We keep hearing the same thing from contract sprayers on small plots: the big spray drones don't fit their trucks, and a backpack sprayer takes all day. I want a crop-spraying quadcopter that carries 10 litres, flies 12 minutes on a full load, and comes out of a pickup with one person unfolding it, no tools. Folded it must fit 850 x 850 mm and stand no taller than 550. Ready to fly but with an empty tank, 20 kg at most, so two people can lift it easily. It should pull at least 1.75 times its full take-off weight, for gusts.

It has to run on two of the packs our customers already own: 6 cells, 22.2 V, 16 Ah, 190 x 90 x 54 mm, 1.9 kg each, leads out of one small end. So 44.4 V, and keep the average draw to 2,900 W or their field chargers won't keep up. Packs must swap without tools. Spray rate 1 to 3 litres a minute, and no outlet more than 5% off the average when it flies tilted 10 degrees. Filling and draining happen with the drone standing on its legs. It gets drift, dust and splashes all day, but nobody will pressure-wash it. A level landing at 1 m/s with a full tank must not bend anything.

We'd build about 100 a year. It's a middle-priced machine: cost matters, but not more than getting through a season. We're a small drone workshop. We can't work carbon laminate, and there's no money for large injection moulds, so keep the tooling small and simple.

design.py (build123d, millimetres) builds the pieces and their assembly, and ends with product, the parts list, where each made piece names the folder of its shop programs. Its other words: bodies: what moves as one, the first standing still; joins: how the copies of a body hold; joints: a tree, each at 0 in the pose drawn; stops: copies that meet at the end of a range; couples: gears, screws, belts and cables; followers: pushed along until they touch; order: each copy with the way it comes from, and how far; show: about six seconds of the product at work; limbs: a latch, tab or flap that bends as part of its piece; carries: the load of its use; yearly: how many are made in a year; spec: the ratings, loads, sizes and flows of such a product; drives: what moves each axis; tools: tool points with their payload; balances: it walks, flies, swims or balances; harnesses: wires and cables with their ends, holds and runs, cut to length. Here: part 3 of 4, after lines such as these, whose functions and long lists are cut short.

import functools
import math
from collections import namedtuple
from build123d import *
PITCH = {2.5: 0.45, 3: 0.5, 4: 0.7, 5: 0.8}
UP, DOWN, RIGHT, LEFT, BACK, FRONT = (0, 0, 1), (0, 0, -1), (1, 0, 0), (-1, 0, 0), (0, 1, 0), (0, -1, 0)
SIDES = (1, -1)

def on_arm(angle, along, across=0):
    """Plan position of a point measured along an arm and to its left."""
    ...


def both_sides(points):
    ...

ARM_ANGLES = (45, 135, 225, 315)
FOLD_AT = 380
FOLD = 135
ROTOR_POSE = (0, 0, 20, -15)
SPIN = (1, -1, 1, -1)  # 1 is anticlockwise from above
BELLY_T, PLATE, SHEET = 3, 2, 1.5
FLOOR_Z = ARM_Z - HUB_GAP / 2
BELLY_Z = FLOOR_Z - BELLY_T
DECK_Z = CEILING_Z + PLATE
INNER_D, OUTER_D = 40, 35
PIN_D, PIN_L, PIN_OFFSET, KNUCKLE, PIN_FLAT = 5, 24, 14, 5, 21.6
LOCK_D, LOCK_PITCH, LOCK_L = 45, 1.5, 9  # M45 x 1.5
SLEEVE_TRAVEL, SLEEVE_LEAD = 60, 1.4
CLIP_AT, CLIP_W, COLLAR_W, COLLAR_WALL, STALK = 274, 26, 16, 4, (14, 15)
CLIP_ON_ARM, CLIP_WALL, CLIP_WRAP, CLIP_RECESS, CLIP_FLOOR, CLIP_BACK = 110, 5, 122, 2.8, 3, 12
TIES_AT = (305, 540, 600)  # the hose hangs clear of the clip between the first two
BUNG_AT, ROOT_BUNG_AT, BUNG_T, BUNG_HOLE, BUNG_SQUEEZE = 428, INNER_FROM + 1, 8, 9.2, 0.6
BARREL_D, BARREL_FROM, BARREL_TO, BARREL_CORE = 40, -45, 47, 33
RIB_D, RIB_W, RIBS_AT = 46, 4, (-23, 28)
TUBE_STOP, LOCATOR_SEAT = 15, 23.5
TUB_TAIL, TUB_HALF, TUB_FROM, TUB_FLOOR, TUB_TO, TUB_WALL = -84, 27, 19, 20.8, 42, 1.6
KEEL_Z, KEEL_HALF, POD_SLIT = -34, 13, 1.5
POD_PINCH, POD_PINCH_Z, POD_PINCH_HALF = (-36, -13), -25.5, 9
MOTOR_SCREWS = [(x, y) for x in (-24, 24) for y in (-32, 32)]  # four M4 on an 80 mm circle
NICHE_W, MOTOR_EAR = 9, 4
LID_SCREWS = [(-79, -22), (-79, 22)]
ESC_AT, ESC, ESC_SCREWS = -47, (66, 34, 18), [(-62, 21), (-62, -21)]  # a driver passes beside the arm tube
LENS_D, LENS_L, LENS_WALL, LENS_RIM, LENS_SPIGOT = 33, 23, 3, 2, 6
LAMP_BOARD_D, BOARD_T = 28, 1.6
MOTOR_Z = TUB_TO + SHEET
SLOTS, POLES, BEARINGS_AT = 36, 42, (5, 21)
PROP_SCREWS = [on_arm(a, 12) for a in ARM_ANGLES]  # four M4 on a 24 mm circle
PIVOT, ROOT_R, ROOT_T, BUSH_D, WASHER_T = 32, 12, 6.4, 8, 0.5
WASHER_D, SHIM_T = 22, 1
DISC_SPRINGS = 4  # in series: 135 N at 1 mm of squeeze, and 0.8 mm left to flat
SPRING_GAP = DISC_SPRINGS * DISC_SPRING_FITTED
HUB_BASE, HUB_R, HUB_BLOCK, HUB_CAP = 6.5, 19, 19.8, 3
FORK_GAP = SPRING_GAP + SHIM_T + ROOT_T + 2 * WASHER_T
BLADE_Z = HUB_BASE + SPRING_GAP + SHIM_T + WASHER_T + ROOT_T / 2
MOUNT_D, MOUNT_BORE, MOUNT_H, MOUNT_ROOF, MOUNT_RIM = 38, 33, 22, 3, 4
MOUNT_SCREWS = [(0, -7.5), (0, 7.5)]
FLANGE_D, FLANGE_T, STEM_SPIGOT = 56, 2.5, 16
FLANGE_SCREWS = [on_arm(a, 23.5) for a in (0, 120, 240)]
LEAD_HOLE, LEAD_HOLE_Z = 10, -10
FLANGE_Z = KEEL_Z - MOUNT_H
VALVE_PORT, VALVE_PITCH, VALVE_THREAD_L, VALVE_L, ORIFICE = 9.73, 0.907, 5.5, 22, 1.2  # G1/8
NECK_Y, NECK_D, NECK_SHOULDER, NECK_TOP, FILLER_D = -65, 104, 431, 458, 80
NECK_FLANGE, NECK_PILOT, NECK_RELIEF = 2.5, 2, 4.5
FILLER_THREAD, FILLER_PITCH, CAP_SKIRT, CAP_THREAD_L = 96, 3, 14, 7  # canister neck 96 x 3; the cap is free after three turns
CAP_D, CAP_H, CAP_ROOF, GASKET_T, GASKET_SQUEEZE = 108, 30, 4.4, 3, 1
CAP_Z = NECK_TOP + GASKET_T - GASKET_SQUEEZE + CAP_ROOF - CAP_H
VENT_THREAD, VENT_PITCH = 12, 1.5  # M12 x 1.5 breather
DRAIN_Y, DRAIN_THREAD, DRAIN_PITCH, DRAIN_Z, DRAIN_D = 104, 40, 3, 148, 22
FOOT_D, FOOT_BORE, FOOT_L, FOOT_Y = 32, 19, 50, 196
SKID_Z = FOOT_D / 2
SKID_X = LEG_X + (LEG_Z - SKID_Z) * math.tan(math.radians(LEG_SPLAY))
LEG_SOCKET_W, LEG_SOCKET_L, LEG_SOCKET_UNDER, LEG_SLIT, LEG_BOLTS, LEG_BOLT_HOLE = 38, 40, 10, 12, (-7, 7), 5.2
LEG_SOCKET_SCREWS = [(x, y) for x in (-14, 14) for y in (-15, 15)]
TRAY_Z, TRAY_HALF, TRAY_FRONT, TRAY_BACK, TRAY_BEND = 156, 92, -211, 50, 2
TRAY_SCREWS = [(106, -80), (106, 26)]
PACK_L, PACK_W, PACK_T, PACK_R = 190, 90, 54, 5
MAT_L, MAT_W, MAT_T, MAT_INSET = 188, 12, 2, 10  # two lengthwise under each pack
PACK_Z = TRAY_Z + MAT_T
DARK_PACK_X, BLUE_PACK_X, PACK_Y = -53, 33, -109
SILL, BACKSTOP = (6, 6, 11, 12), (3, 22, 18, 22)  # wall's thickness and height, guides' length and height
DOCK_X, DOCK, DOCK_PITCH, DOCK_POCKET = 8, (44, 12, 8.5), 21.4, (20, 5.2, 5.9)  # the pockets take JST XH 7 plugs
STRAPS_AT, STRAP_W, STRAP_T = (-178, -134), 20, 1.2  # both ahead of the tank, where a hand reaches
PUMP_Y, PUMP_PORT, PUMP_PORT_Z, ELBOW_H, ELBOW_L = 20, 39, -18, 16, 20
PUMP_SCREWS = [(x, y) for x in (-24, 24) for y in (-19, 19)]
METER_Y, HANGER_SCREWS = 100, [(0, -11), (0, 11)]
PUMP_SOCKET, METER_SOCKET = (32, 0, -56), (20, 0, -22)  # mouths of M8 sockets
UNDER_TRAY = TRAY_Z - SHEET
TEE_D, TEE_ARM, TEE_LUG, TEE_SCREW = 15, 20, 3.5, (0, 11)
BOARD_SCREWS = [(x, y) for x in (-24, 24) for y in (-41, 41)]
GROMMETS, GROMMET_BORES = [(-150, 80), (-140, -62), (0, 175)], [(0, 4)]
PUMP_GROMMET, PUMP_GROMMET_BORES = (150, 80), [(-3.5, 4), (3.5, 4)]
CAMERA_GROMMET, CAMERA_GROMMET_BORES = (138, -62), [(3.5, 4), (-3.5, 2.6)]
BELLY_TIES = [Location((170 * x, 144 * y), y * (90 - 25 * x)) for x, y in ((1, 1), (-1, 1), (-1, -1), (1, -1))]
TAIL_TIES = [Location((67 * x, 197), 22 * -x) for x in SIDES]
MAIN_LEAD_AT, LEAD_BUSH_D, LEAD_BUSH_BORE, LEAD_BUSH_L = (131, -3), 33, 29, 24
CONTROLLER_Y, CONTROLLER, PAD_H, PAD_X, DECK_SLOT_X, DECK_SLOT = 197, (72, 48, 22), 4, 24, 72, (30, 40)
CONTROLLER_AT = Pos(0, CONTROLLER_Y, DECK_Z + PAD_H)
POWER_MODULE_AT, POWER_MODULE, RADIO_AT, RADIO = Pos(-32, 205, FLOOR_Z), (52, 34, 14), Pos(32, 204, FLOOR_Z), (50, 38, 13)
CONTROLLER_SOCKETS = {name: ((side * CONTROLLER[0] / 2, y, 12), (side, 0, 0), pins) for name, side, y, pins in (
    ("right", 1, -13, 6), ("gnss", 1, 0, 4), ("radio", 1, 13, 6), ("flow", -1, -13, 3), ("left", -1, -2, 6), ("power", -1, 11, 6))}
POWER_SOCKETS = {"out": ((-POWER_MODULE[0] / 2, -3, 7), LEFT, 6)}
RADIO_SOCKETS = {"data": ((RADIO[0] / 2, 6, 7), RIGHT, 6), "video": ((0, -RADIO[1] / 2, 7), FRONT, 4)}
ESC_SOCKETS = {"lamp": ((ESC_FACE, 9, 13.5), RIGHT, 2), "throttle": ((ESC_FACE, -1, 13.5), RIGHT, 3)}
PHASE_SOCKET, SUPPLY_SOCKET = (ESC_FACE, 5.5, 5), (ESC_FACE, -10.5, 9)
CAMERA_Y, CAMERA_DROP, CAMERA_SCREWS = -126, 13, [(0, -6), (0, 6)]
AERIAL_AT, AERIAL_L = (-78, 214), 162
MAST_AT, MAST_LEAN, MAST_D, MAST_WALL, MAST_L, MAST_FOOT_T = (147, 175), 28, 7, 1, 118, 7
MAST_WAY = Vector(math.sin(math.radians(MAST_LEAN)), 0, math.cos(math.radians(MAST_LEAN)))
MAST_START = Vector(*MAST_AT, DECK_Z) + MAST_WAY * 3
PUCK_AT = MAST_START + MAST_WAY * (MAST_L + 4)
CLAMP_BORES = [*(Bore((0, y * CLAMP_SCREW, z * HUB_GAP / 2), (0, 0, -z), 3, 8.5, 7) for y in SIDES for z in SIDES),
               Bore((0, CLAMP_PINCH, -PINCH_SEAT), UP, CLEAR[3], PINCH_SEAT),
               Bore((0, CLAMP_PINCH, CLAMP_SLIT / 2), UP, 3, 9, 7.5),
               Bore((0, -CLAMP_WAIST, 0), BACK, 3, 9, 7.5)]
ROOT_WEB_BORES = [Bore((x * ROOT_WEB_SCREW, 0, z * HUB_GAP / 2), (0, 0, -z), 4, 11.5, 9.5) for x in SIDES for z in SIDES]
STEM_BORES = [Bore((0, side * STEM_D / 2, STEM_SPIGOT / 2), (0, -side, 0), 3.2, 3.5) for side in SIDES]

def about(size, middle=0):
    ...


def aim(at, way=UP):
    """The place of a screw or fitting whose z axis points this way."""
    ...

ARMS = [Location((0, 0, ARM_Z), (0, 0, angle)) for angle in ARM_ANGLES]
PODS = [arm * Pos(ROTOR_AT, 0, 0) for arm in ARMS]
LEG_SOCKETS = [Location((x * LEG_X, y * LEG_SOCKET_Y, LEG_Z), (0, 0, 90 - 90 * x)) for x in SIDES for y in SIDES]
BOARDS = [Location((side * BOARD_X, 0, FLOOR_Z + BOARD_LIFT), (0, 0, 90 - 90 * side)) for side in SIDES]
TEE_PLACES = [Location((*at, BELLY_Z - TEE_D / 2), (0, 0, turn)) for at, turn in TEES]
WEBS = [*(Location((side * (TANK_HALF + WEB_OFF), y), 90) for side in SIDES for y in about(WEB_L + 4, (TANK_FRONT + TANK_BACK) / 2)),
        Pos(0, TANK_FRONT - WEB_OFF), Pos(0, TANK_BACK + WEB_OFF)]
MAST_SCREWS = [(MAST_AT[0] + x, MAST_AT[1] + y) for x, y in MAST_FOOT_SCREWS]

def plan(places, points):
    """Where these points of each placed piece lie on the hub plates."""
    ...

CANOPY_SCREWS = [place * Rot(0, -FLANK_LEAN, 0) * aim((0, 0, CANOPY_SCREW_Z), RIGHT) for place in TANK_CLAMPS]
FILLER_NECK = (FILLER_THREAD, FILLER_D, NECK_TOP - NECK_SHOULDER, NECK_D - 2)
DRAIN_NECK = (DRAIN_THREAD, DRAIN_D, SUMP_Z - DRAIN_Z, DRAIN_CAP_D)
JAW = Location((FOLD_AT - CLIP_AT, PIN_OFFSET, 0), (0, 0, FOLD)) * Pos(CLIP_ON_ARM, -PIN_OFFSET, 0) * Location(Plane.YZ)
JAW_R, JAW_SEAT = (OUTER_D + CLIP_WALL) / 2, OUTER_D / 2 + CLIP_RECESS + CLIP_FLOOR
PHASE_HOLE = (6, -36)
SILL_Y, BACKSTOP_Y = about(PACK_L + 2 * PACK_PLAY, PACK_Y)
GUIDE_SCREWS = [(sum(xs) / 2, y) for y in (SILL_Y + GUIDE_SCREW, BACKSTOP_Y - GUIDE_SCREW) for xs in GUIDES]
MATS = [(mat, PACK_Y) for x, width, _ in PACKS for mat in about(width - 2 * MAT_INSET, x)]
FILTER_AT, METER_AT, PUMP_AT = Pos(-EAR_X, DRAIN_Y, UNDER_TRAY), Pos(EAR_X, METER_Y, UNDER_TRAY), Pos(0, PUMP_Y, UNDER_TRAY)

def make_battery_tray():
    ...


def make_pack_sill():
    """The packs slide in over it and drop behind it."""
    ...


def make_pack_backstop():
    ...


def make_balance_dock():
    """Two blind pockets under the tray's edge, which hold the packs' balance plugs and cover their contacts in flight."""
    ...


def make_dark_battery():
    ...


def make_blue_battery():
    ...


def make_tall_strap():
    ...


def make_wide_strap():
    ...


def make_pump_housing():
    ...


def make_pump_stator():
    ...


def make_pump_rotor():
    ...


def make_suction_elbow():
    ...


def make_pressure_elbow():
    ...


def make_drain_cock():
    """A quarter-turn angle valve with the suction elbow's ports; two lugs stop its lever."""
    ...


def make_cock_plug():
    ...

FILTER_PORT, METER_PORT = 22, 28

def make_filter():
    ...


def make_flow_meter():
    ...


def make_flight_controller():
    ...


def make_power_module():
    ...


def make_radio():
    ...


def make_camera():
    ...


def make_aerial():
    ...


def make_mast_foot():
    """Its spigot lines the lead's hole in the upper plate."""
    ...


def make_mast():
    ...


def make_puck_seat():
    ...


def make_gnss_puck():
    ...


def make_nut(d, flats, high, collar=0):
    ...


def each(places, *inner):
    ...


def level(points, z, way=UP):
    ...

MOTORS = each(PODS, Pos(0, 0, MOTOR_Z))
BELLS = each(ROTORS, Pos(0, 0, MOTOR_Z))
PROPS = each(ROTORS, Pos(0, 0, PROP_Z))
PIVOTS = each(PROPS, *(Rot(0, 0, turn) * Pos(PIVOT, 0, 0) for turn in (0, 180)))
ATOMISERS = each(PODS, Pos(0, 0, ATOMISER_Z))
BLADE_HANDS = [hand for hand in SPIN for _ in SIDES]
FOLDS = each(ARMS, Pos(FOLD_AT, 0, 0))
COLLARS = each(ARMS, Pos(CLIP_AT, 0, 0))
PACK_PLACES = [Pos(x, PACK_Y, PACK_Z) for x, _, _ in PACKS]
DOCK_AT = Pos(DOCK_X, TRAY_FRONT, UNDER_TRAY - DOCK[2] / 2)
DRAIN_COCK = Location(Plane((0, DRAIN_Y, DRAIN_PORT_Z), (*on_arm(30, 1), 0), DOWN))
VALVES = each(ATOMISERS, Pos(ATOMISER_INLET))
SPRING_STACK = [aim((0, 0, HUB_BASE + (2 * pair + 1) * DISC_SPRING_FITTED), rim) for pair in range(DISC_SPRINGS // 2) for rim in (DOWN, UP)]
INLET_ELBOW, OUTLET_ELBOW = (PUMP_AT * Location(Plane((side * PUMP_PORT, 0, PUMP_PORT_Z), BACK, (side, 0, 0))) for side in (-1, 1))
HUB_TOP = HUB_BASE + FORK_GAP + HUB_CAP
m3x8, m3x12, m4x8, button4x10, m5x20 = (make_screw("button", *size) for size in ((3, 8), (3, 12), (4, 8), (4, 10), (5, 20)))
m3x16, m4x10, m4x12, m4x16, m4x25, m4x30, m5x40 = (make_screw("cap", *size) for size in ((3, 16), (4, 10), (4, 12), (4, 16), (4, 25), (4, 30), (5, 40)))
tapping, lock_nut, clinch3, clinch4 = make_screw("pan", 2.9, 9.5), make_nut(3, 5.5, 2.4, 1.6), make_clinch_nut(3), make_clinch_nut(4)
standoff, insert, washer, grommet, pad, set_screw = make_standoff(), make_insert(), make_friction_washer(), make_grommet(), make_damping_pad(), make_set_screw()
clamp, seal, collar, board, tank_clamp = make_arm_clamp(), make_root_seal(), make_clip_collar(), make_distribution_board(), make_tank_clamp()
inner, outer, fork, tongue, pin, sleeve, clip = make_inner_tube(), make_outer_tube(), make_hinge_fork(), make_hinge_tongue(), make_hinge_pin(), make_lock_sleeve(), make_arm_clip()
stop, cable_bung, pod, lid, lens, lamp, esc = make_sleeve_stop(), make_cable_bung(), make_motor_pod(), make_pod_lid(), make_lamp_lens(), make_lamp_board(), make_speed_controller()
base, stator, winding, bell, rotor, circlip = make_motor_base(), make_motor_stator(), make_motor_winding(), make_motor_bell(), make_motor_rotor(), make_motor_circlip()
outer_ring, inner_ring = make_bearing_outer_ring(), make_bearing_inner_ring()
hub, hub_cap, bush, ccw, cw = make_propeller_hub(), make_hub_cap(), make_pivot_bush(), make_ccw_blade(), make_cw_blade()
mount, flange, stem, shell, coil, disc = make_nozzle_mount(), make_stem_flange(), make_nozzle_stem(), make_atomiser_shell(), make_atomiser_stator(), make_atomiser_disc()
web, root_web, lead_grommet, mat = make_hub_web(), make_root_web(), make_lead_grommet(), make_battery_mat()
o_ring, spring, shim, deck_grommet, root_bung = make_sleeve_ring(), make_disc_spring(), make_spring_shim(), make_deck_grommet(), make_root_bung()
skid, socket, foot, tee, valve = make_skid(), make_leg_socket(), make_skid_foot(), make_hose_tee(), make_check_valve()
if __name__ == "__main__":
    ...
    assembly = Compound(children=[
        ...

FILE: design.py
        *[place * clip for place in each(COLLARS, JAW)],  # Arm clip
        *[place * tapping for place in each(COLLARS, JAW * aim((JAW_SEAT - CLIP_FLOOR, 0, 0), LEFT))],  # Clip screw
        *[place * pod for place in PODS],  # Motor pod
        *[place * m4x16 for place in each(PODS, *(aim((x, POD_PINCH_HALF, POD_PINCH_Z), BACK) for x in POD_PINCH))],  # Pod pinch screw, thread lock
        *[place * m3x8 for place in each(PODS, aim((RIBS_AT[0], LOCATOR_SEAT, 0), BACK))],  # Pod locating screw, thread lock
        *[place * esc for place in each(PODS, Pos(0, 0, TUB_FLOOR))],  # Speed controller
        *[place * m3x8 for place in each(PODS, *level(ESC_SCREWS, TUB_FROM, DOWN))],  # Tub screw, thread lock
        *[place * lid for place in each(PODS, Pos(0, 0, TUB_TO))],  # Pod lid
        *[place * m3x8 for place in each(PODS, *level(LID_SCREWS, MOTOR_Z))],  # Lid screw, thread lock
        *[place * lens for place in each(PODS, aim((BARREL_TO, 0, 0), RIGHT))],  # Lamp lens
        *[place * lamp for place in each(PODS, Location((BARREL_TO - LENS_SPIGOT, 0, 0), (0, 90, 0)))],  # Lamp board
        *[place * base for place in MOTORS],  # Motor base
        *[place * stator for place in MOTORS],  # Motor stator
        *[place * winding for place in MOTORS],  # Motor winding
        *[place * outer_ring for place in each(MOTORS, *(Pos(0, 0, z) for z in BEARINGS_AT))],  # Bearing outer ring
        *[place * inner_ring for place in each(BELLS, *(Pos(0, 0, z) for z in BEARINGS_AT))],  # Bearing inner ring
        *[place * bell for place in BELLS],  # Motor bell
        *[place * rotor for place in BELLS],  # Motor rotor
        *[place * circlip for place in BELLS],  # Motor circlip
        *[place * m4x12 for place in each(PODS, *level(MOTOR_SCREWS, TUB_TO - MOTOR_EAR, DOWN))],  # Motor screw, thread lock
        *[place * hub for place in PROPS],  # Propeller hub
        *[place * hub_cap for place in each(PROPS, Pos(0, 0, HUB_BASE + FORK_GAP))],  # Hub cap
        *[place * m4x25 for place in each(PROPS, *level(PROP_SCREWS, HUB_TOP))],  # Hub screw, thread lock
        *[place * bush for place in each(PIVOTS, Pos(0, 0, HUB_BASE))],  # Pivot bush
        *[place * spring for place in each(PIVOTS, *SPRING_STACK)],  # Disc spring
        *[place * shim for place in each(PIVOTS, Pos(0, 0, HUB_BASE + SPRING_GAP))],  # Spring shim
        *[place * washer for place in each(PIVOTS, Pos(0, 0, HUB_BASE + SPRING_GAP + SHIM_T), Pos(0, 0, BLADE_Z + ROOT_T / 2))],  # Friction washer
        *[place * m5x20 for place in each(PIVOTS, Pos(0, 0, HUB_TOP))],  # Pivot screw, thread lock
        *[place * Pos(0, 0, BLADE_Z) * ccw for place, hand in zip(PIVOTS, BLADE_HANDS) if hand > 0],  # CCW propeller blade
        *[place * Pos(0, 0, BLADE_Z) * cw for place, hand in zip(PIVOTS, BLADE_HANDS) if hand < 0],  # CW propeller blade
        *[place * mount for place in each(PODS, Pos(0, 0, KEEL_Z))],  # Nozzle mount
        *[place * lead_grommet for place in each(PODS, aim((-MOUNT_D / 2, 0, KEEL_Z + LEAD_HOLE_Z), LEFT))],  # Lead grommet
        *[place * m4x10 for place in each(PODS, *level(MOUNT_SCREWS, KEEL_Z - MOUNT_ROOF, DOWN))],  # Mount screw, thread lock
        *[place * flange for place in each(PODS, Pos(0, 0, FLANGE_Z))],  # Stem flange
        *[place * m3x12 for place in each(PODS, *level(FLANGE_SCREWS, FLANGE_Z - FLANGE_T, DOWN))],  # Flange screw
        *[place * lock_nut for place in each(PODS, *level(FLANGE_SCREWS, FLANGE_Z + MOUNT_RIM))],  # Flange nut
        *[place * stem for place in ATOMISERS],  # Nozzle stem
        *[place * m3x8 for place in each(ATOMISERS, *(aim(bore.at, -Vector(bore.along)) for bore in STEM_BORES))],  # Stem screw, thread lock
        *[place * shell for place in ATOMISERS],  # Atomiser shell
        *[place * coil for place in ATOMISERS],  # Atomiser stator
        *[place * disc for place in ATOMISERS],  # Atomiser disc
        *[place * valve for place in VALVES],  # Check valve
        *[Rot(0, 0, turn) * skid for turn in (0, 180)],  # Skid
        *[aim((x * SKID_X, y * FOOT_Y, SKID_Z), BACK) * foot for x in SIDES for y in SIDES],  # Skid foot
        *[place * socket for place in LEG_SOCKETS],  # Leg socket
        *[place * m4x30 for place in each(LEG_SOCKETS, *level(LEG_SOCKET_SCREWS, -LEG_SOCKET_UNDER, DOWN))],  # Leg screw, thread lock
        *[place * clinch4 for place in level(plan(LEG_SOCKETS, LEG_SOCKET_SCREWS), FLOOR_Z)],  # Leg nut
        *[place * m5x40 for place in each(LEG_SOCKETS, *(aim((LEG_SOCKET_W / 2, y, 0), RIGHT) for y in LEG_BOLTS))],  # Leg bolt, thread lock
        Location() * make_battery_tray(),  # Battery tray-1
        *[Location((x, y, TRAY_Z)) * mat for x, y in MATS],  # Battery mat
        Location((0, SILL_Y, TRAY_Z)) * make_pack_sill(),  # Pack sill-1
        Location((0, BACKSTOP_Y, TRAY_Z)) * make_pack_backstop(),  # Pack backstop-1
        *[place * tapping for place in level(GUIDE_SCREWS, UNDER_TRAY, DOWN)],  # Guide screw
        DOCK_AT * make_balance_dock(),  # Balance dock-1
        *[place * m4x8 for place in level(both_sides(TRAY_SCREWS), BELLY_Z - SHEET, DOWN)],  # Tray screw, thread lock
        *[place * clinch4 for place in level(both_sides(TRAY_SCREWS), FLOOR_Z)],  # Tray nut
        PACK_PLACES[0] * make_dark_battery(),  # Dark battery-1
        PACK_PLACES[1] * make_blue_battery(),  # Blue battery-1
        *[Location((DARK_PACK_X, y, TRAY_Z)) * make_tall_strap() for y in STRAPS_AT],  # Tall strap
        *[Location((BLUE_PACK_X, y, TRAY_Z)) * make_wide_strap() for y in STRAPS_AT],  # Wide strap
        PUMP_AT * make_pump_housing(),  # Pump housing-1
        PUMP_AT * make_pump_stator(),  # Pump stator-1
        PUMP_AT * make_pump_rotor(),  # Pump rotor-1
        DRAIN_COCK * make_drain_cock(),  # Drain cock-1
        DRAIN_COCK * make_cock_plug(),  # Cock plug-1
        INLET_ELBOW * make_suction_elbow(),  # Suction elbow-1
        OUTLET_ELBOW * make_pressure_elbow(),  # Pressure elbow-1
        FILTER_AT * make_filter(),  # Filter-1
        METER_AT * make_flow_meter(),  # Flow meter-1
        *[place * m3x8 for place in level(plan([PUMP_AT], PUMP_SCREWS) + plan([FILTER_AT, METER_AT], HANGER_SCREWS), TRAY_Z)],  # Hanger screw, nylon patch
        *[place * tee for place in TEE_PLACES],  # Hose tee
        *[place * m3x8 for place in level(plan(TEE_PLACES, [TEE_SCREW]), BELLY_Z - TEE_LUG, DOWN)],  # Tee screw, nylon patch
        *[place * clinch3 for place in level(plan(TEE_PLACES, [TEE_SCREW]), FLOOR_Z)],  # Tee nut
        *[place * board for place in BOARDS],  # Distribution board
        *[place * standoff for place in level(plan(BOARDS, BOARD_SCREWS), BELLY_Z)],  # Standoff
        *[place * m3x8 for place in each(BOARDS, *level(BOARD_SCREWS, BOARD_T))],  # Board screw, thread lock
        CONTROLLER_AT * make_flight_controller(),  # Flight controller-1
        *[place * pad for place in level(both_sides([(PAD_X, CONTROLLER_Y)]), DECK_Z)],  # Damping pad
        POWER_MODULE_AT * make_power_module(),  # Power module-1
        RADIO_AT * make_radio(),  # Radio-1
        Location((0, CAMERA_Y, BELLY_Z)) * make_camera(),  # Camera-1
        *[Location((x, CAMERA_Y + y, FLOOR_Z)) * m3x8 for x, y in CAMERA_SCREWS],  # Camera screw, nylon patch
        Location((*AERIAL_AT, BELLY_Z)) * make_aerial(),  # Aerial-1
        Location((*AERIAL_AT, FLOOR_Z)) * make_nut(6, 10, 3.2),  # Aerial nut-1
        Location((*MAST_AT, DECK_Z)) * make_mast_foot(),  # Mast foot-1
        *[place * m3x12 for place in level(MAST_SCREWS, DECK_Z + MAST_FOOT_T)],  # Mast screw, thread lock
        aim(MAST_START, MAST_WAY) * make_mast(),  # Mast-1
        Location(PUCK_AT) * make_puck_seat(),  # Puck seat-1
        Location(PUCK_AT) * make_gnss_puck(),  # GNSS puck-1
    ])


# Copies by name, and points and directions in the product's frame

def copies(piece, count, start=0):
    return [f"{piece}-{start + i + 1}" for i in range(count)]


def of(piece, k, count=1):
    """The copies that belong to arm k."""
    return copies(piece, count, k * count)


def locked(screw):
    return f"{screw} screw, thread lock"


LEG_BOLT = "Leg bolt, thread lock"


def patched(screw):
    """Locked by a nylon patch, where liquid lock would crack the plastic."""
    return f"{screw} screw, nylon patch"


def blades(k):
    return of("CCW propeller blade" if SPIN[k] > 0 else "CW propeller blade", k // 2, 2)


def spot(place, x=0, y=0, z=0):
    return [round(v, 3) for v in (place * Pos(x, y, z)).position]


def way(place, direction):
    return [round(v, 6) for v in (place * Pos(*direction)).position - place.position]


def put(names, source, travel=30):
    return {"put": [names] if isinstance(names, str) else names, "from": list(source), "travel": travel}


def group(name, first, *steps):
    return {"group": name, "steps": [{"put": [first] if isinstance(first, str) else first}, *steps]}


# Wiring
# +48V: two 6S packs in series (44.4 V, 50.4 V full), by the main lead to the right board and the link to the left one.
#   65 A over a flight, 80 A as it takes off full, and 220 A for seconds.
#   Rotors 1 to 4, 15 A each and 55 A peak: arm harness with an XT60 at each end, 80 A speed controller in the pod, three phases to the motor. No brakes or encoders.
#   Atomisers 1 to 4 and pump, 1.3 A each, with their own controllers: latching outlets, 3 A fuses in clips behind the side panels, three-core leads.
#   Power module: the left board's third fused outlet.
# +5V: power module, 3 A, to the flight controller; from there to radio and camera, GNSS puck and flow meter.
# +5V in each pod: speed controller to lamp, 0.1 A.
# Packs and main circuit have no fuse or cut-off, as is usual where either would drop the aircraft. The controller lands on low voltage, and the charger balances the cells.
# Stop: the radio disarms all drives, each drive stops when its pulses fail, and the main plug isolates the aircraft.

def on_board(board, ref, **more):
    return {"board": f"Distribution board-{board + 1}", "ref": ref, **more}


def end(copy, by, place, at, out, row=None, **more):
    return {"on": copy, "by": by, "at": spot(place, *at), "out": way(place, out), **({"row": way(place, row)} if row else {}), **more}


def plugged(copy, place, socket, **more):
    mouth, out, pins = socket
    return end(copy, f"JST GH {pins}", place, mouth, out, (-out[1], out[0], 0), **more)


def on_controller(name):
    return plugged("Flight controller-1", CONTROLLER_AT, CONTROLLER_SOCKETS[name], after="@deck", keyed="labelled")


def fitting(copy, place, at, out):
    return end(copy, "fitting", place, at, out)


def tee_port(i, out):
    return fitting(f"Hose tee-{i + 1}", TEE_PLACES[i], Vector(out) * TEE_ARM, out)


def elbow_port(copy, place):
    return fitting(copy, place, (ELBOW_L, 0, ELBOW_H), RIGHT)


def tie(copy, at, along, **more):
    return {"tie": copy, "at": at, "along": along, **more}


def grip(copy, at, along, **more):
    return {"by": copy, "at": at, "along": along, **more}


def through_belly(copy, at, bore=GROMMET_BORES[0]):
    return grip(copy, [at[0] + bore[0], at[1], BELLY_Z + BELLY_T / 2], DOWN)


def tape(copy, at, along):
    return {"by": "tape", "on": copy, "at": at, "along": along}


def route(place, *points):
    return [spot(place, *p) for p in points]


def hose(d=8):
    return {"kind": f"white PU hose {d}x{d - 3}", "d": d, "from": "a", "to": "b"}


def wires(size, *cores):
    """Single wires from pin to like pin; a core is its net, colour and amps."""
    return [[net, f"a.{pin}", f"b.{pin}", f"{size} {colour} silicone", amps] for pin, (net, colour, amps) in enumerate(cores, 1)]


def cable(kind, d, *cores, ends="ab"):
    return {"kind": kind, "d": d, "from": ends[0], "to": ends[1], "cores": [[net, str(pin), str(pin), colour, amps] for pin, (net, colour, amps) in enumerate(cores, 1)]}


def lead(name, after, a, b, *via, holds=None, cover=None, **content):
    """A harness of one run, from a to b."""
    return {"name": name, **({"after": after} if after else {}), "ends": {"a": a, "b": b}, "holds": holds or {},
            "runs": [{"via": ["a", *via, "b"], **({"cover": cover} if cover else {})}], **content}


def five_volts(amps, *signals):
    return [("+5V", "red", amps), *((net, colour, 0.01) for net, colour in zip(signals, ("white", "yellow", "green"))), ("GND", "black", amps)]


def unit_cores(supply, pulses):
    return (supply, "red", 1.3), ("GND", "black", 1.3), (pulses, "white", 0.01)

SPRAY_GROMMETS = [through_belly("Pump grommet-1", PUMP_GROMMET, PUMP_GROMMET_BORES[1]), through_belly("Grommet-1", GROMMETS[0]), through_belly("Grommet-2", GROMMETS[1]),
                  through_belly("Camera grommet-1", CAMERA_GROMMET, CAMERA_GROMMET_BORES[0])]


def arm_harnesses(k):
    n, arm, pod = k + 1, ARMS[k], PODS[k]
    sx, sy = (round(v * math.sqrt(2)) for v in on_arm(ARM_ANGLES[k], 1))
    board, outlet = int(sx < 0), k % 2
    letter, esc, tub = "AB"[outlet], f"Speed controller-{n}", pod * Pos(0, 0, TUB_FLOOR)
    hub = lambda *points: [[sx * x, sy * y, z] for x, y, z in points]
    # Made up with all four plugs, it is laid in the bare outer tube, and the rest of the arm is threaded over it
    power = {"name": f"Arm {n}", "after": f"Outer tube-{n}",
             "ends": {"power": on_board(board, f"J{3 + outlet}", after=f"@arm {n}"), "throttle": on_board(board, f"J{9 + outlet}", after=f"@arm {n}"),
                      "supply": end(esc, "XT60", tub, SUPPLY_SOCKET, RIGHT, UP, after=f"@pod {n}"), "pulses": plugged(esc, tub, ESC_SOCKETS["throttle"], after=f"@pod {n}")},
             "holds": {"fork": {"at": hub((119, 106, 296))[0], "along": hub((0.3, 1, 0))[0]},
                       "root": grip(f"Root bung-{n}", spot(arm, ROOT_BUNG_AT + BUNG_T / 2), way(arm, RIGHT), after=f"Root bung-{n}"),
                       "bung": grip(f"Cable bung-{n}", spot(arm, BUNG_AT + BUNG_T / 2), way(arm, RIGHT), after=f"Cable bung-{n}"),
                       "split": {"at": spot(pod, 5, -3, -7), "along": way(pod, RIGHT)}},
             "runs": [["power", 40, "fork"], ["throttle", 82, *hub((131, 48, 308), (122, 80, 306)), "fork"], {"via": ["fork", 33, "root"], "cover": "braid"},
                      {"via": ["root", 274, *route(arm, (238, 0, -13), (288, 0, 13), (332, -6, -9), (FOLD_AT - 12, -6, 2)), "bung"], "cover": "braid"},
                      {"via": ["bung", 290, spot(pod, -140, 0, -8), "split"], "cover": "braid"},
                      ["split", 79, *route(pod, (31, -5, 10), (18, -9, 28)), "supply"], ["split", 85, *route(pod, (24, 2, 10), (14, 0, 32)), "pulses"]],
             "wires": [["GND", "power.1", "supply.1", "AWG12 black silicone", 15], ["+48V", "power.2", "supply.2", "AWG12 red silicone", 15],
                       ["GND", "throttle.1", "pulses.1", "AWG26 black silicone", 0.01], [f"ROTOR_{letter}", "throttle.2", "pulses.3", "AWG26 white silicone", 0.01]]}
    phases = lead(f"Phases {n}", f"@arm {n}", end(f"Motor base-{n}", "lead", pod, (*PHASE_HOLE, MOTOR_Z), DOWN, RIGHT, pitch=3.8),
                  end(esc, "MR60", tub, PHASE_SOCKET, RIGHT, BACK), 112, *route(pod, (22, 12, 31), (38, 0, 34), (28, -17, 30), (10, -25, 26)),
                  wires=wires("AWG14", ("U", "blue", 21), ("V", "yellow", 21), ("W", "orange", 21)))
    lamp = lead(f"Lamp {n}", f"@lamp {n}", {"board": f"Lamp board-{n}", "ref": "J1", "out": way(pod, LEFT)}, plugged(esc, tub, ESC_SOCKETS["lamp"]),
                72, *route(pod, (29, 8, 10), (21, 8, 29), (4, 9, 35)), wires=wires("AWG26", *five_volts(0.1)))
    under = lambda along, d: spot(arm, along, 0, -d / 2 - 5.5)
    if sy > 0:
        tee, to_tie, inside, outside = tee_port(1 + board, FRONT), [106, *hub((176, 76, 266), (168, 116, 267))], [90, *hub((145, 54, 314))], [85, *hub((158, 106, 256))]
    else:
        tee, to_tie, inside, outside = tee_port(1 + board, (-sx, 0, 0)), [176, *hub((157, 5, 267), (162, 62, 265))], [75, *hub((141, 45, 313))], [105, *hub((150, 95, 254))]
    spray = {"name": f"Spray {n}", "after": f"@atomiser {n}",
             "ends": {"a": tee, "b": fitting(f"Check valve-{n}", VALVES[k], (0, 0, VALVE_L), UP), "c": on_board(board, f"J{5 + outlet}", keyed="labelled", fitted_in_place=True),
                      "d": end(f"Atomiser shell-{n}", "lead", ATOMISERS[k], (5, 0, STEM_SPIGOT), UP, BACK)},
             "holds": {"grommet": SPRAY_GROMMETS[k], "belly": tie("Lower plate-1", spot(BELLY_TIES[k], z=BELLY_Z - 5.5), way(BELLY_TIES[k], RIGHT)),
                       "inner": tie(f"Inner tube-{n}", under(TIES_AT[0], INNER_D), way(arm, RIGHT)),
                       **{name: tie(f"Outer tube-{n}", under(along, OUTER_D), way(arm, RIGHT)) for name, along in zip(("outer", "last"), TIES_AT[1:])}},
             "runs": [["a", *to_tie, "belly"], ["c", *inside, "grommet"], ["grommet", *outside, "belly"], ["belly", 86, "inner"],
                      ["inner", TIES_AT[1] - TIES_AT[0] + 12, spot(arm, FOLD_AT + 55, 0, -52), "outer"], ["outer", TIES_AT[2] - TIES_AT[1], "last"],
                      ["last", 180, *route(pod, (-50, 0, -58), (-32, 0, -115)), "b"], ["last", 215, *route(pod, (-72, 14, -56), (-22, 0, -44), (4, 0, -66)), "d"]],
             "cables": [hose(), cable("3x0.25 flex cable", 4, *unit_cores(f"DISC_{letter}_48V", "DISC"), ends="cd")]}
    return [power, phases, lamp, spray]


def control_lead(board):
    x = SIDES[board]
    return lead(f"Control {board + 1}", HUB_WIRED, on_board(board, "J8"), on_controller(("right", "left")[board]),
                152 + 18 * board, [x * 138, x * 10 + 14, 312], [x * 100, 62, 300], "floor", 132 + 8 * board, [x * 92, 160, 292], [x * 76, 188 + 6 * board, 322],
                holds={"floor": tape("Lower plate-1", [x * 101, 116, FLOOR_Z + 2], BACK)}, cover="braid",
                wires=wires("AWG26", ("ROTOR_A", "white", 0.01), ("GND", "black", 0.01), ("ROTOR_B", "yellow", 0.01), ("DISC", "green", 0.01), ("AUX", "blue", 0.01), ("GND", "black", 0.01)))


def plug_half(kind, pair, half, mates):
    at, out, row = pair
    return {"by": kind, "at": at, "out": [half * v for v in out], "row": row, "mates": mates}


def link_lead(board):
    """Half of the link between the boards, soldered on at the bench; the halves meet behind the front panel."""
    x, z = SIDES[board], FLOOR_Z + 5.5
    return lead(f"Link {board + 1}", f"{locked('Board')}-8", on_board(board, "J2"), plug_half("XT90", ((0, -131, FLOOR_Z + 8), RIGHT, BACK), x, f"Link {2 - board}.b"),
                114, [x * 102, -24, 311], "side", 70, [x * 83, -121, 285], "front", 35,
                holds={"side": tape("Lower plate-1", [x * 93, -88, z], FRONT), "front": tape("Lower plate-1", [x * 54, -131, z], (-x, 0, 0))},
                wires=wires("AWG10", ("GND", "black", 33), ("+48V", "red", 33)))


def battery_wires(minus, plus):
    return wires("AWG8", (minus, "black", 65), (plus, "red", 65))


HUB_WIRED = f"{locked('Stem')}-8"  # the last step before the hub is closed
# Anti-spark plugs for 90 A without end: the plus pin's resistor tip charges the capacitors first. They are a size up from the XT90, which bears only 45 A
BATTERY_PLUG = "yellow AS150"
# The three plug pairs hang in front of the packs: place, the way to the series lead, and the row of the pins
DARK_PLUG, BLUE_PLUG, MAIN_PLUG = ((-45, -234, 102), (0.15, 0, -1), (0.7, 0.7, 0.1)), ((36, -236, 98), (-0.3, 0, -1), BACK), ((53, -218, 62), (-1, 0, -1), (1, 0, -1))
PACK_FACE = PACK_Y - PACK_L / 2
HARNESSES = [
    *(harness for k in range(4) for harness in arm_harnesses(k)),
    lead("Main lead", "Distribution board-1", on_board(0, "J1", out=DOWN), plug_half(BATTERY_PLUG, MAIN_PLUG, -1, "Series lead.main"),
         29, "bung", 305, [129, -22, 215], [125, -80, 176], [114, -150, 134], [92, -204, 102],
         holds={"bung": grip("Lead bung-1", [*MAIN_LEAD_AT, BELLY_Z - LEAD_BUSH_L + BUNG_T / 2], DOWN, after="Lead bung-1")}, wires=battery_wires("GND", "+48V")),
    lead("Dark pack", None, end("Dark battery-1", "lead", Location(), (DARK_PACK_X, PACK_FACE, PACK_Z + 70), FRONT, UP, pitch=7), plug_half(BATTERY_PLUG, DARK_PLUG, -1, "Series lead.dark"),
         120, [-54, -238, 200], wires=battery_wires("GND", "+24V")),
    lead("Blue pack", None, end("Blue battery-1", "lead", Location(), (BLUE_PACK_X, PACK_FACE, PACK_Z + PACK_T / 2), FRONT, UP, pitch=7), plug_half(BATTERY_PLUG, BLUE_PLUG, -1, "Series lead.blue"),
         83, [42, -236, 164], wires=battery_wires("+24V", "+48V")),
    *(lead(f"{colour} balance lead", None, end(f"{colour} battery-1", "lead", Location(), (x, PACK_FACE, z), FRONT, UP, pitch=1.4),
           end("Balance dock-1", "JST XH 7", DOCK_AT, (pocket, 0, 0), FRONT, RIGHT, keyed="either pocket will do"),
           length, [(x + DOCK_X + pocket) / 2, TRAY_FRONT - 22, TRAY_Z + 11], cover="white sleeve", wires=wires("AWG24", *((f"CELL{cell}", "white", 0.3) for cell in range(7))))
      for (colour, x, z, length), pocket in zip((("Dark", DARK_PACK_X + 8, PACK_Z + 28, 85), ("Blue", BLUE_PACK_X - 22, PACK_Z + 27, 70)), about(DOCK_PITCH))),
    {"name": "Series lead",
     "ends": {"dark": plug_half(BATTERY_PLUG, DARK_PLUG, 1, "Dark pack.b"), "blue": plug_half(BATTERY_PLUG, BLUE_PLUG, 1, "Blue pack.b"), "main": plug_half(BATTERY_PLUG, MAIN_PLUG, 1, "Main lead.b")},
     "holds": {"fork": {"at": [-3, -228, 20], "along": RIGHT}},
     "runs": [["dark", 69, "fork"], ["fork", 62, "blue"], ["fork", 45, "main"]],
     "wires": [["GND", "dark.1", "main.1", "AWG8 grey silicone", 65], ["+24V", "dark.2", "blue.1", "AWG8 white silicone", 65], ["+48V", "blue.2", "main.2", "AWG8 red silicone", 65]]},
    link_lead(0), link_lead(1),
    control_lead(0), control_lead(1),
    lead("Power module in", HUB_WIRED, on_board(1, "J7", keyed="labelled"), end("Power module-1", "lead", POWER_MODULE_AT, (-12, -POWER_MODULE[1] / 2, 7), FRONT, RIGHT),
         140, [-136, 12, 315], [-96, 45, 305], "floor", 128, [-88, 156, 286], [-62, 172, 285], holds={"floor": tape("Lower plate-1", [-89, 90, FLOOR_Z + 2], BACK)}, cover="twisted",
         wires=wires("AWG22", ("AUX_48V", "red", 0.4), ("GND", "black", 0.4))),
    lead("Power module out", HUB_WIRED, plugged("Power module-1", POWER_MODULE_AT, POWER_SOCKETS["out"]), on_controller("power"), 105, [-80, 206, 312],
         wires=wires("AWG26", ("+5V", "red", 1), ("+5V", "red", 1), ("VOLTS", "white", 0.01), ("GOOD", "yellow", 0.01), ("GND", "black", 1), ("GND", "black", 1))),
    lead("Radio", HUB_WIRED, plugged("Radio-1", RADIO_AT, RADIO_SOCKETS["data"]), on_controller("radio"), 105, [80, 210, 312], wires=wires("AWG26", *five_volts(0.8, "SBUS", "TX>RX", "RX>TX"))),
    lead("Aerial", HUB_WIRED, end("Aerial-1", "lead", Location(), (*AERIAL_AT, BELLY_Z + 9), UP), end("Radio-1", "U.FL", RADIO_AT, (-15, 10, RADIO[2]), UP, exit=LEFT), 110, [-55, 215, 304],
         cables=[{"kind": "coax", "d": 1.4, "from": "a", "to": "b"}]),
    lead("Camera", HUB_WIRED, end("Camera-1", "lead", Location(), (11.5, CAMERA_Y + 4, BELLY_Z - CAMERA_DROP), RIGHT, BACK),
         plugged("Radio-1", RADIO_AT, RADIO_SOCKETS["video"], fitted_in_place=True),
         190, [40, -124, 250], [98, -100, 238], [128, -78, 248], "grommet", 105, [120, -64, 302], [95, -55, 286], "side", 110, "floor", 140, [88, 155, 286], [56, 170, 285],
         holds={"grommet": through_belly("Camera grommet-1", CAMERA_GROMMET, CAMERA_GROMMET_BORES[1]),
                **{name: tape("Lower plate-1", [88.5, y, FLOOR_Z + 2], BACK) for name, y in (("side", -20), ("floor", 90))}},
         cables=[cable("4x0.08 screened cable", 2.6, *five_volts(0.2, "VIDEO+", "VIDEO-"))]),
    lead("GNSS", "GNSS puck-1", end("GNSS puck-1", "lead", Location(PUCK_AT), (0, 0, 0), -MAST_WAY, BACK, pitch=0.7), on_controller("gnss") | {"after": "GNSS puck-1", "fitted_in_place": True},
         268, list(MAST_START + MAST_WAY * 10), [136, 174, 311], [118, 167, 308], [95, 178, 308], [72, 196, 322], wires=wires("AWG28", *five_volts(0.1, "CAN_H", "CAN_L")), cover="twisted"),
    lead("Pump", HUB_WIRED, on_board(0, "J7", keyed="labelled", fitted_in_place=True), end("Pump housing-1", "M8 3", PUMP_AT, PUMP_SOCKET, RIGHT, after="@tray", keyed="female half on the lead"),
         125, [148, 12, 314], [150, 58, 310], "grommet", 115, [130, 62, 232], "tray", 122, [88, 26, 108],
         holds={"grommet": through_belly("Pump grommet-1", PUMP_GROMMET, PUMP_GROMMET_BORES[0]), "tray": tie("Battery tray-1", [96, 38, 195], DOWN, after="@tray")},
         cables=[cable("3x0.25 flex cable", 4, *unit_cores("AUX_48V", "AUX"))]),
    lead("Flow meter", "@deck", on_controller("flow") | {"fitted_in_place": True}, end("Flow meter-1", "M8 3", METER_AT, METER_SOCKET, RIGHT, after="@tray", keyed="male half on the lead"),
         130, [-66, 183, 322], [-35, 174, 304], "grommet", 250, [50, 172, 215], [125, 130, 165],
         holds={"grommet": through_belly("Grommet-3", GROMMETS[2])}, cables=[cable("3x0.14 flex cable", 4, *five_volts(0.02, "FLOW"))]),
    # The liquid: tank, drain cock, strainer, pump, flow meter, three tees, and at each atomiser a check valve with its orifice.
    # The cock is shut to open the strainer; to empty the tank, the drain hose is led into a can before the cock is opened again.
    lead("Drain hose", "@tray", elbow_port("Drain cock-1", DRAIN_COCK), fitting("Filter-1", FILTER_AT, (0, FILTER_PORT, PUMP_PORT_Z), BACK), 230, [40, 156, 120], [-7, 203, 128], [-54, 160, 135],
         cables=[hose(12)]),
    # The two short hoses are pushed home before strainer and flow meter are screwed down
    lead("Suction hose", "Filter-1", fitting("Filter-1", FILTER_AT, (0, -FILTER_PORT, PUMP_PORT_Z), FRONT), elbow_port("Suction elbow-1", INLET_ELBOW), DRAIN_Y - FILTER_PORT - PUMP_Y - ELBOW_L,
         cables=[hose(12)]),
    lead("Pressure hose", "Flow meter-1", elbow_port("Pressure elbow-1", OUTLET_ELBOW), fitting("Flow meter-1", METER_AT, (0, -METER_PORT, PUMP_PORT_Z), FRONT), METER_Y - METER_PORT - PUMP_Y - ELBOW_L,
         cables=[hose()]),
    lead("Riser hose", "@tray", fitting("Flow meter-1", METER_AT, (0, METER_PORT, PUMP_PORT_Z), BACK), tee_port(0, FRONT), 265, [38, 225, 160], [10, 268, 232], cables=[hose()]),
    *(lead(f"Branch hose {i}", HUB_WIRED, tee_port(0, (-x, 0, 0)), tee_port(i, (x, 0, 0)), 48.3, "tail", 180, [x * 104, 166, 244], [x * 134, 118, 254],
           holds={"tail": tie("Lower plate-1", spot(TAIL_TIES[i - 1], z=BELLY_Z - 4.2), way(TAIL_TIES[i - 1], (x, 0, 0)))}, cables=[hose()])
      for i, x in enumerate(SIDES, 1))]


# Bodies, joints and drives

def motor_fixed(k):
    return of("Motor base", k) + of("Motor stator", k) + of("Motor winding", k) + of("Bearing outer ring", k, 2)


def motor_turning(k):
    return of("Motor bell", k) + of("Motor rotor", k) + of("Motor circlip", k) + of("Bearing inner ring", k, 2)


SLEEVE_OPEN = 360 * SLEEVE_TRAVEL / LOCK_PITCH
BODIES, JOINTS, STOPS, COUPLES, DRIVES, LIMBS, FOLLOWERS, STOWED = {"frame": ["Lower plate-1"]}, [], [], [], [], [], [], {}
for k, n in enumerate((1, 2, 3, 4)):
    outer_arm = {"Hinge tongue": 1, locked("Tongue"): 1, "Outer tube": 1, "Sleeve stop": 1, "Cable bung": 1,
                 "Motor pod": 1, locked("Pod pinch"): 2, locked("Pod locating"): 1, "Speed controller": 1, locked("Tub"): 2,
                 "Pod lid": 1, locked("Lid"): 2, "Lamp lens": 1, "Lamp board": 1, locked("Motor"): 4, "Nozzle mount": 1, "Lead grommet": 1, locked("Mount"): 2, "Stem flange": 1,
                 "Flange screw": 3, "Flange nut": 3, "Nozzle stem": 1, locked("Stem"): 2, "Atomiser shell": 1, "Atomiser stator": 1, "Check valve": 1}
    propeller = {"Propeller hub": 1, "Hub cap": 1, locked("Hub"): 4, "Pivot bush": 2, "Disc spring": 2 * DISC_SPRINGS, "Spring shim": 2, "Friction washer": 4, locked("Pivot"): 2}
    BODIES |= {f"outer arm {n}": [c for piece, count in outer_arm.items() for c in of(piece, k, count)] + motor_fixed(k),
               f"sleeve {n}": of("Lock sleeve", k) + of("Sleeve O-ring", k),
               f"rotor {n}": [c for piece, count in propeller.items() for c in of(piece, k, count)] + motor_turning(k),
               f"blade {n}a": blades(k)[:1], f"blade {n}b": blades(k)[1:],
               f"disc {n}": of("Atomiser disc", k)}
    # To fold: the hub is turned across the arm, both blades are laid inward, and the sleeve is run back
    stowed = {f"rotor {n}": (ARM_ANGLES[k] + 90 - ROTOR_POSE[k]) % 360, f"blade fold {n}a": 90, f"blade fold {n}b": -90}
    STOWED |= stowed
    JOINTS += [{"name": f"arm fold {n}", "type": "hinge", "on": "frame", "moves": f"outer arm {n}", "at": spot(FOLDS[k], 0, PIN_OFFSET), "axis": UP, "range": [0, FOLD],
                "after": {f"arm lock {n}.turn": SLEEVE_OPEN, **stowed}},
               {"name": f"arm lock {n}", "type": "turn-slide", "on": f"outer arm {n}", "moves": f"sleeve {n}", "at": spot(FOLDS[k]), "axis": way(ARMS[k], RIGHT),
                "range": {"turn": [0, SLEEVE_OPEN], "slide": [0, SLEEVE_TRAVEL]}, "holds_by": [f"Sleeve O-ring-{n}", f"Hinge tongue-{n}"]},
               {"name": f"rotor {n}", "type": "hinge", "on": f"outer arm {n}", "moves": f"rotor {n}", "at": spot(MOTORS[k], z=16), "axis": UP},
               {"name": f"atomiser {n}", "type": "hinge", "on": f"outer arm {n}", "moves": f"disc {n}", "at": spot(ATOMISERS[k], z=-18), "axis": UP}]
    for j, letter in enumerate("ab"):
        JOINTS += [{"name": f"blade fold {n}{letter}", "type": "hinge", "on": f"rotor {n}", "moves": f"blade {n}{letter}", "at": spot(PIVOTS[2 * k + j], z=BLADE_Z), "axis": UP,
                    "range": [-90, 90], "holds_by": [of("Friction washer", k, 4)[2 * j], blades(k)[j]]}]
        STOPS += [{"joint": f"blade fold {n}{letter}", "at": end, "between": [blades(k)[j], f"Propeller hub-{n}"]} for end in (-90, 90)]
    for side, jaw in zip(SIDES, (f"upper jaw {n}", f"lower jaw {n}")):
        root, place = side * (CLIP_BACK / 2 + 0.5), COLLARS[k] * JAW
        low, high = sorted((root, side * OUTER_D))
        LIMBS += [{"name": jaw, "of": f"Arm clip-{n}", "box": [[-OUTER_D, low, -CLIP_W], [OUTER_D, high, CLIP_W]],
                   "at": spot(place, math.sqrt(JAW_R ** 2 - root ** 2), root), "axis": way(place, (0, 0, -side)), "range": [0, 7]}]
        FOLLOWERS += [{"joint": jaw, "between": [jaw, f"Outer tube-{n}"], "toward": -1}]
    STOPS += [{"joint": f"arm fold {n}", "at": 0, "between": [f"Hinge tongue-{n}", f"Hinge fork-{n}"]},
              {"joint": f"arm fold {n}", "at": FOLD, "between": [f"Outer tube-{n}", f"Arm clip-{n}"]},
              {"joint": f"arm lock {n}.slide", "at": 0, "between": [f"Lock sleeve-{n}", f"Hinge tongue-{n}"]},
              {"joint": f"arm lock {n}.slide", "at": SLEEVE_TRAVEL, "between": [f"Lock sleeve-{n}", f"Sleeve stop-{n}"]}]
    COUPLES += [{"follows": f"arm lock {n}.slide", "drive": f"arm lock {n}.turn", "ratio": LOCK_PITCH / 360, "between": [f"Lock sleeve-{n}", f"Hinge fork-{n}"]}]
    DRIVES += [{"joint": f"rotor {n}", "by": [f"Motor stator-{n}", f"Motor rotor-{n}"], "rated": 2.2, "peak": 5.2, "speed": 3841 * 6},
               {"joint": f"atomiser {n}", "by": [f"Atomiser stator-{n}", f"Atomiser disc-{n}"], "rated": 0.025, "peak": 0.05, "speed": 20000 * 6}]
BODIES |= {"pump shaft": ["Pump rotor-1"], "cap": ["Filler cap-1", "Filler gasket-1", "Breather-1"], "cock": ["Cock plug-1"]}
JOINTS += [{"name": "pump", "type": "hinge", "on": "frame", "moves": "pump shaft", "at": spot(PUMP_AT, z=-56), "axis": UP},
           {"name": "filler cap", "type": "screw", "on": "frame", "moves": "cap", "at": [0, NECK_Y, NECK_TOP], "axis": UP, "pitch": FILLER_PITCH,
            "range": [0, 360 * (NECK_TOP - CAP_Z - CAP_SKIRT) / FILLER_PITCH], "comes_out": True},
           {"name": "drain cock", "type": "hinge", "on": "frame", "moves": "cock", "at": spot(DRAIN_COCK, z=ELBOW_H), "axis": DOWN, "range": [0, 90], "holds_by": ["Cock plug-1", "Drain cock-1"]}]
STOPS += [{"joint": "drain cock", "at": end, "between": ["Cock plug-1", "Drain cock-1"]} for end in (0, 90)]
DRIVES += [{"joint": "pump", "by": ["Pump stator-1", "Pump rotor-1"], "rated": 0.15, "peak": 0.3, "speed": 3000 * 6}]


# Order of assembly

def arm_steps(k):
    n, out, inward, left, right = k + 1, *(way(ARMS[k], d) for d in (RIGHT, LEFT, BACK, FRONT))
    return [group(f"lamp {n}", of("Lamp lens", k), put(of("Lamp board", k), inward, 10)),
            group(f"pod {n}", of("Motor pod", k), put(of("Speed controller", k), UP), put(of(locked("Tub"), k, 2), DOWN, 12), put(f"@lamp {n}", out)),
            group(f"lock {n}", of("Lock sleeve", k), put(of("Sleeve O-ring", k), out, 10)),
            group(f"tube {n}", of("Outer tube", k), put(of("Cable bung", k), inward, 35)),
            group(f"stem {n}", of("Nozzle stem", k), put(of("Stem flange", k), UP)),
            group(f"clip {n}", of("Clip collar", k), put(of("Arm clip", k), way(COLLARS[k] * JAW, LEFT)), put(of("Clip screw", k), way(COLLARS[k] * JAW, LEFT), 50)),
            group(f"arm {n}", of("Hinge fork", k), put(of("Hinge tongue", k), out), put(of("Hinge pin", k), UP, 40),
                  put(of("Inner tube", k), inward, 40), put(f"@clip {n}", inward, 170), put(of(locked("Fork"), k), UP, 12),
                  put(of("Root seal", k), inward, 80), put(f"@tube {n}", out, 40), put(of(locked("Tongue"), k), UP, 12), put(of("Root bung", k), inward, 12), put(f"@lock {n}", out, 380),
                  put(of("Sleeve stop", k), out, 270), put(f"@pod {n}", out, 110), put(of(locked("Pod locating"), k), left, 12), put(of(locked("Pod pinch"), k, 2), left),
                  put(of("Nozzle mount", k), DOWN), put(of(locked("Mount"), k, 2), DOWN, 40), put(of("Lead grommet", k), inward, 12)),
            put(f"@arm {n}", out, 80), put(of(locked("Arm locating"), k), right, 12), put(of(locked("Clamp pinch"), k, 2), DOWN, 40)]


def drive_steps(k):
    return [group(f"motor {k + 1}", of("Pod lid", k), put(motor_fixed(k) + motor_turning(k), UP)),
            put(f"@motor {k + 1}", UP), put(of(locked("Motor"), k, 4), DOWN, 35), put(of(locked("Lid"), k, 2), UP, 12),
            put(f"@stem {k + 1}", DOWN), *(put(nut, way(ARMS[k], Vector(at).normalized())) for nut, at in zip(of("Flange nut", k, 3), FLANGE_SCREWS)),
            put(of("Flange screw", k, 3), DOWN, 110),
            group(f"atomiser {k + 1}", of("Atomiser shell", k) + of("Atomiser stator", k) + of("Atomiser disc", k), put(of("Check valve", k), UP, 12)), put(f"@atomiser {k + 1}", DOWN),
            *(put(screw, way(ARMS[k], side), 12) for screw, side in zip(of(locked("Stem"), k, 2), (BACK, FRONT)))]


def propeller_steps(k):
    washers, springs = of("Friction washer", k, 4), of("Disc spring", k, 2 * DISC_SPRINGS)
    return [group(f"propeller {k + 1}", of("Propeller hub", k), put(of("Pivot bush", k, 2), UP), *(put(springs[i::DISC_SPRINGS], UP) for i in range(DISC_SPRINGS)),
                  put(of("Spring shim", k, 2), UP), put(washers[::2], UP), put(blades(k), UP), put(washers[1::2], UP),
                  put(of("Hub cap", k), UP), put(of(locked("Pivot"), k, 2), UP)),
            put(f"@propeller {k + 1}", UP), put(of(locked("Hub"), k, 4), UP)]


def skid_steps(k):
    side, sockets = SIDES[k], of("Leg socket", k, 2)
    return [group(f"skid {k + 1}", of("Skid", k), {"put": of("Skid foot", k, 2), "along": f"Skid-{k + 1}"}, put(sockets[0], FRONT, 50), put(sockets[1], BACK, 50),
                  put(of(LEG_BOLT, k, 4), (side, 0, 0), 45)),
            put(f"@skid {k + 1}", DOWN), put(of(locked("Leg"), k, 8), DOWN, 35)]


BELLY_NUTS = copies("Tray nut", 4) + copies("Tee nut", 3) + copies("Leg nut", 16)
BELLY_GROMMETS = [*copies("Grommet", len(GROMMETS)), "Pump grommet-1", "Camera grommet-1"]
ORDER = [{"put": ["Lower plate-1"]}, put(copies("Standoff", 8), DOWN, 12), put(BELLY_NUTS, UP, 10), put([*BELLY_GROMMETS, "Tank edging-1"], UP, 10), put("Lead bush-1", UP, 40),
         put(copies("Arm clamp", 8), UP), put(copies(locked("Belly"), 16), DOWN, 12), put(copies("Root web", 4), UP, 50), put(copies(locked("Web"), 8), DOWN, 12),
         put(copies("Distribution board", 2), UP, 50), put(copies(locked("Board"), 8), UP, 12), put("Lead bung-1", DOWN, 12),
         put(["Power module-1", "Radio-1"], UP), put(["Aerial-1", "Camera-1"], DOWN, 15), put(["Aerial nut-1", *copies(patched("Camera"), 2)], UP, 12),
         put(copies("Hose tee", 3), DOWN), put(copies(patched("Tee"), 3), DOWN, 25), put(copies("Hub web", len(WEBS)), UP, 50),
         *(step for k in range(4) for step in arm_steps(k)),
         *(step for k in range(2) for step in skid_steps(k)),
         *(step for k in range(4) for step in drive_steps(k)),
         group("deck", "Upper plate-1", put(copies("Deck nut", 10), DOWN, 10), put(copies("Deck grommet", 2), UP, 10), put(copies("Damping pad", 2), UP), put("Flight controller-1", UP)),
         put("@deck", UP, 60), put(copies(locked("Deck"), 16) + copies(locked("Web"), 8, 8), UP, 12),
         *(put(f"{panel} panel-1", out, 18) for panel, out in (("Front", FRONT), ("Right", RIGHT), ("Left", LEFT), ("Tail", BACK))), put(copies("Panel screw", 8), DOWN, 12),
         put("Rim seal-1", UP), put("Mast foot-1", UP), put(copies(locked("Mast"), 2), UP, 15), put("Mast-1", MAST_WAY), put("Puck seat-1", MAST_WAY), put("GNSS puck-1", UP),
         group("tank", "Tank-1", put("Filler neck-1", UP), put("Drain neck-1", DOWN)),
         put("@tank", UP, 190), put(copies("Tank clamp", 4), UP, 90), put(copies(locked("Tank clamp"), 8), UP, 12),
         *(put(f"Canopy insert-{i + 1}", way(place, UP), 10) for i, place in enumerate(CANOPY_SCREWS)),
         group("drain", "Drain cap-1", put("Drain gasket-1", UP), put(["Drain cock-1", "Cock plug-1"], DOWN)), put("@drain", DOWN),
         group("pump", ["Pump housing-1", "Pump stator-1", "Pump rotor-1"], put("Suction elbow-1", LEFT, 12), put("Pressure elbow-1", RIGHT, 12)),
         group("tray", "Battery tray-1", put(copies("Battery mat", len(MATS)), UP), put(["Pack sill-1", "Pack backstop-1"], UP), put(copies("Guide screw", len(GUIDE_SCREWS)), DOWN, 12),
               put("@pump", DOWN), put(["Filter-1", "Flow meter-1", "Balance dock-1"], DOWN), put(copies(patched("Hanger"), 8), UP, 12)),
         put("@tray", DOWN, 170), put(copies(locked("Tray"), 4), DOWN, 12),
         put("Canopy-1", UP, 140), *(put(of(patched("Canopy"), i), way(place, UP), 12) for i, place in enumerate(CANOPY_SCREWS)), put("Neck seal-1", UP, 45),
         group("filler", "Filler cap-1", put("Filler gasket-1", DOWN), put("Breather-1", UP)), put("@filler", UP),
         *(step for k in range(4) for step in propeller_steps(k)),
         {"put": ["Dark battery-1", "Blue battery-1"], "path": [[0, 0, SILL[1] - MAT_T + 0.2], [0, -210, 0]]},
         {"put": copies("Tall strap", 2) + copies("Wide strap", 2), "in_place": "tied"}]

JOINS = [*([c, "Lower plate-1", "press"] for c in copies("Standoff", 8) + BELLY_NUTS),  # clinched, as are the deck nuts
         *([c, "Upper plate-1", "press"] for c in copies("Deck nut", 10)), *([c, "Upper plate-1", "snap"] for c in copies("Deck grommet", 2)),
         *([c, "Lower plate-1", "snap"] for c in [*BELLY_GROMMETS, "Tank edging-1"]), ["Lead bush-1", "Lower plate-1", "glue"], ["Lead bung-1", "Lead bush-1", "press"],
         ["Rim seal-1", "Upper plate-1", "glue"], ["Neck seal-1", "Tank-1", "press"],
         *([f"Skid foot-{i + 1}", f"Skid-{i // 2 + 1}", "press"] for i in range(4)),
         *([f"Arm clamp-{i + 1}", f"Inner tube-{i // 2 + 1}", "clamp"] for i in range(8)),
         *([f"{a}-{n}", f"{b}-{n}", how] for n in (1, 2, 3, 4) for a, b, how in (
             ("Hinge fork", "Inner tube", "glue"), ("Hinge tongue", "Outer tube", "glue"), ("Hinge pin", "Hinge fork", "press"), ("Clip collar", "Inner tube", "glue"),
             ("Motor pod", "Outer tube", "clamp"), ("Lamp lens", "Motor pod", "glue"), ("Lamp board", "Lamp lens", "glue"), ("Stem flange", "Nozzle stem", "glue"),
             ("Sleeve stop", "Outer tube", "glue"), ("Cable bung", "Outer tube", "press"), ("Root bung", "Inner tube", "press"), ("Lead grommet", "Nozzle mount", "snap"),
             ("Canopy insert", "Tank clamp", "press"))),  # melted in
         ["Filler gasket-1", "Filler cap-1", "press"], ["Drain gasket-1", "Drain cap-1", "press"],  # tucked behind the thread
         ["Filler neck-1", "Tank-1", "weld"], ["Drain neck-1", "Tank-1", "weld"],  # spin welds
         # The straps close by hook and loop
         *([strap, other, how] for size, colour in (("Tall", "Dark"), ("Wide", "Blue")) for strap in copies(f"{size} strap", 2)
           for other, how in ((f"{colour} battery-1", "tie"), ("Battery tray-1", "glue"))),  # stuck under the tray, so that they stay when opened
         *([mat, "Battery tray-1", "glue"] for mat in copies("Battery mat", len(MATS))), ["Balance dock-1", "Battery tray-1", "glue"], ["Pump stator-1", "Pump housing-1", "press"],
         # The pads are self-adhesive, and power module, radio and puck stick on with foam tape
         *([pad, other, "glue"] for pad in copies("Damping pad", 2) for other in ("Upper plate-1", "Flight controller-1")),
         ["Power module-1", "Lower plate-1", "glue"], ["Radio-1", "Lower plate-1", "glue"], ["GNSS puck-1", "Puck seat-1", "glue"],
         ["Mast-1", "Mast foot-1", "glue"], ["Mast-1", "Puck seat-1", "glue"]]


# Pieces

def thread(male, d, pitch, start, along, length):
    return {"male": male, "d": d, "pitch": pitch, "from": list(start), "to": list(Vector(start) + Vector(along) * length)}


def tapped(bores):
    return [thread(False, b.d, PITCH[b.d], b.at, b.along, b.tap) for b in bores if b.tap]


def holes(d, points, z, along, length):
    return [thread(False, d, PITCH[d], (x, y, z), along, length) for x, y in points]


def made(folder, material, finish, **more):
    return {"folder": folder, "material": material, "finish": finish, **more}


def unit(name, finish, grams, material, **more):
    return {"bought": name, "finish": finish, "grams": grams, "material": material, **more}


AL, HARD_AL, SHEET_AL, STAINLESS = "aluminium 6061-T6", "aluminium 7075-T6", "aluminium 5052-H32", "stainless steel 304"
ANODISED = "#1c1d20 anodised"
BLACK, CARBON, GREY, BLACK_PLASTIC, ORANGE = "#1c1d20 paint", "#2b2c31 paint", "#a9acb2 paint", "#26272b plastic", "#f5482a plastic"
MOTOR = "brushless outrunner motor 100 x 42, 36N42P, 100 rpm/V, 48 V, 55 A, with two sealed ball bearings 6901"
ATOMISER = "spinning-disc atomiser with brushless motor and controller, 48 V 60 W, 20000 rpm, IP55"
PUMP = "diaphragm pump with brushless motor and controller, 48 V 60 W, 5 L/min, 3.5 bar, IP67"
COCK = "quarter-turn angle plug valve, swivel G1/4 to 12 mm hose, FKM seals"
PIECES = {
    "Lower plate": made("lower_plate", HARD_AL, CARBON),
    "Upper plate": made("upper_plate", HARD_AL, CARBON),
    "Hub web": made("hub_web", AL, ANODISED),
    "Root web": made("root_web", HARD_AL, ANODISED, threads=tapped(ROOT_WEB_BORES)),
    "Arm clamp": made("arm_clamp", HARD_AL, ANODISED, threads=tapped(CLAMP_BORES)),
    "Root seal": made("root_seal", "rubber EPDM", "black rubber"),
    **{f"{side} panel": made(f"{side.lower()}_panel", "PA12", BLACK_PLASTIC) for side in ("Front", "Right", "Left", "Tail")},
    "Canopy": made("canopy", "ASA", ORANGE),
    "Neck seal": made("neck_seal", "silicone", "#f5482a rubber"),
    "Tank": made("tank", "HDPE", ORANGE),
    **{f"{use} neck": made(f"{use.lower()}_neck", "HDPE", "#efe9dc plastic", threads=[thread(True, d, pitch, (0, 0, height), DOWN, height - NECK_FLANGE - NECK_RELIEF)])
       for use, (d, _, height, _), pitch in (("Filler", FILLER_NECK, FILLER_PITCH), ("Drain", DRAIN_NECK, DRAIN_PITCH))},
    "Tank clamp": made("tank_clamp", "PA12", BLACK_PLASTIC),
    "Filler cap": made("filler_cap", "PP", "#2f6fd6 plastic", threads=[thread(False, FILLER_THREAD, FILLER_PITCH, (0, 0, CAP_SKIRT), UP, CAP_THREAD_L), thread(False, VENT_THREAD, VENT_PITCH, (0, 0, CAP_H), DOWN, CAP_ROOF)]),
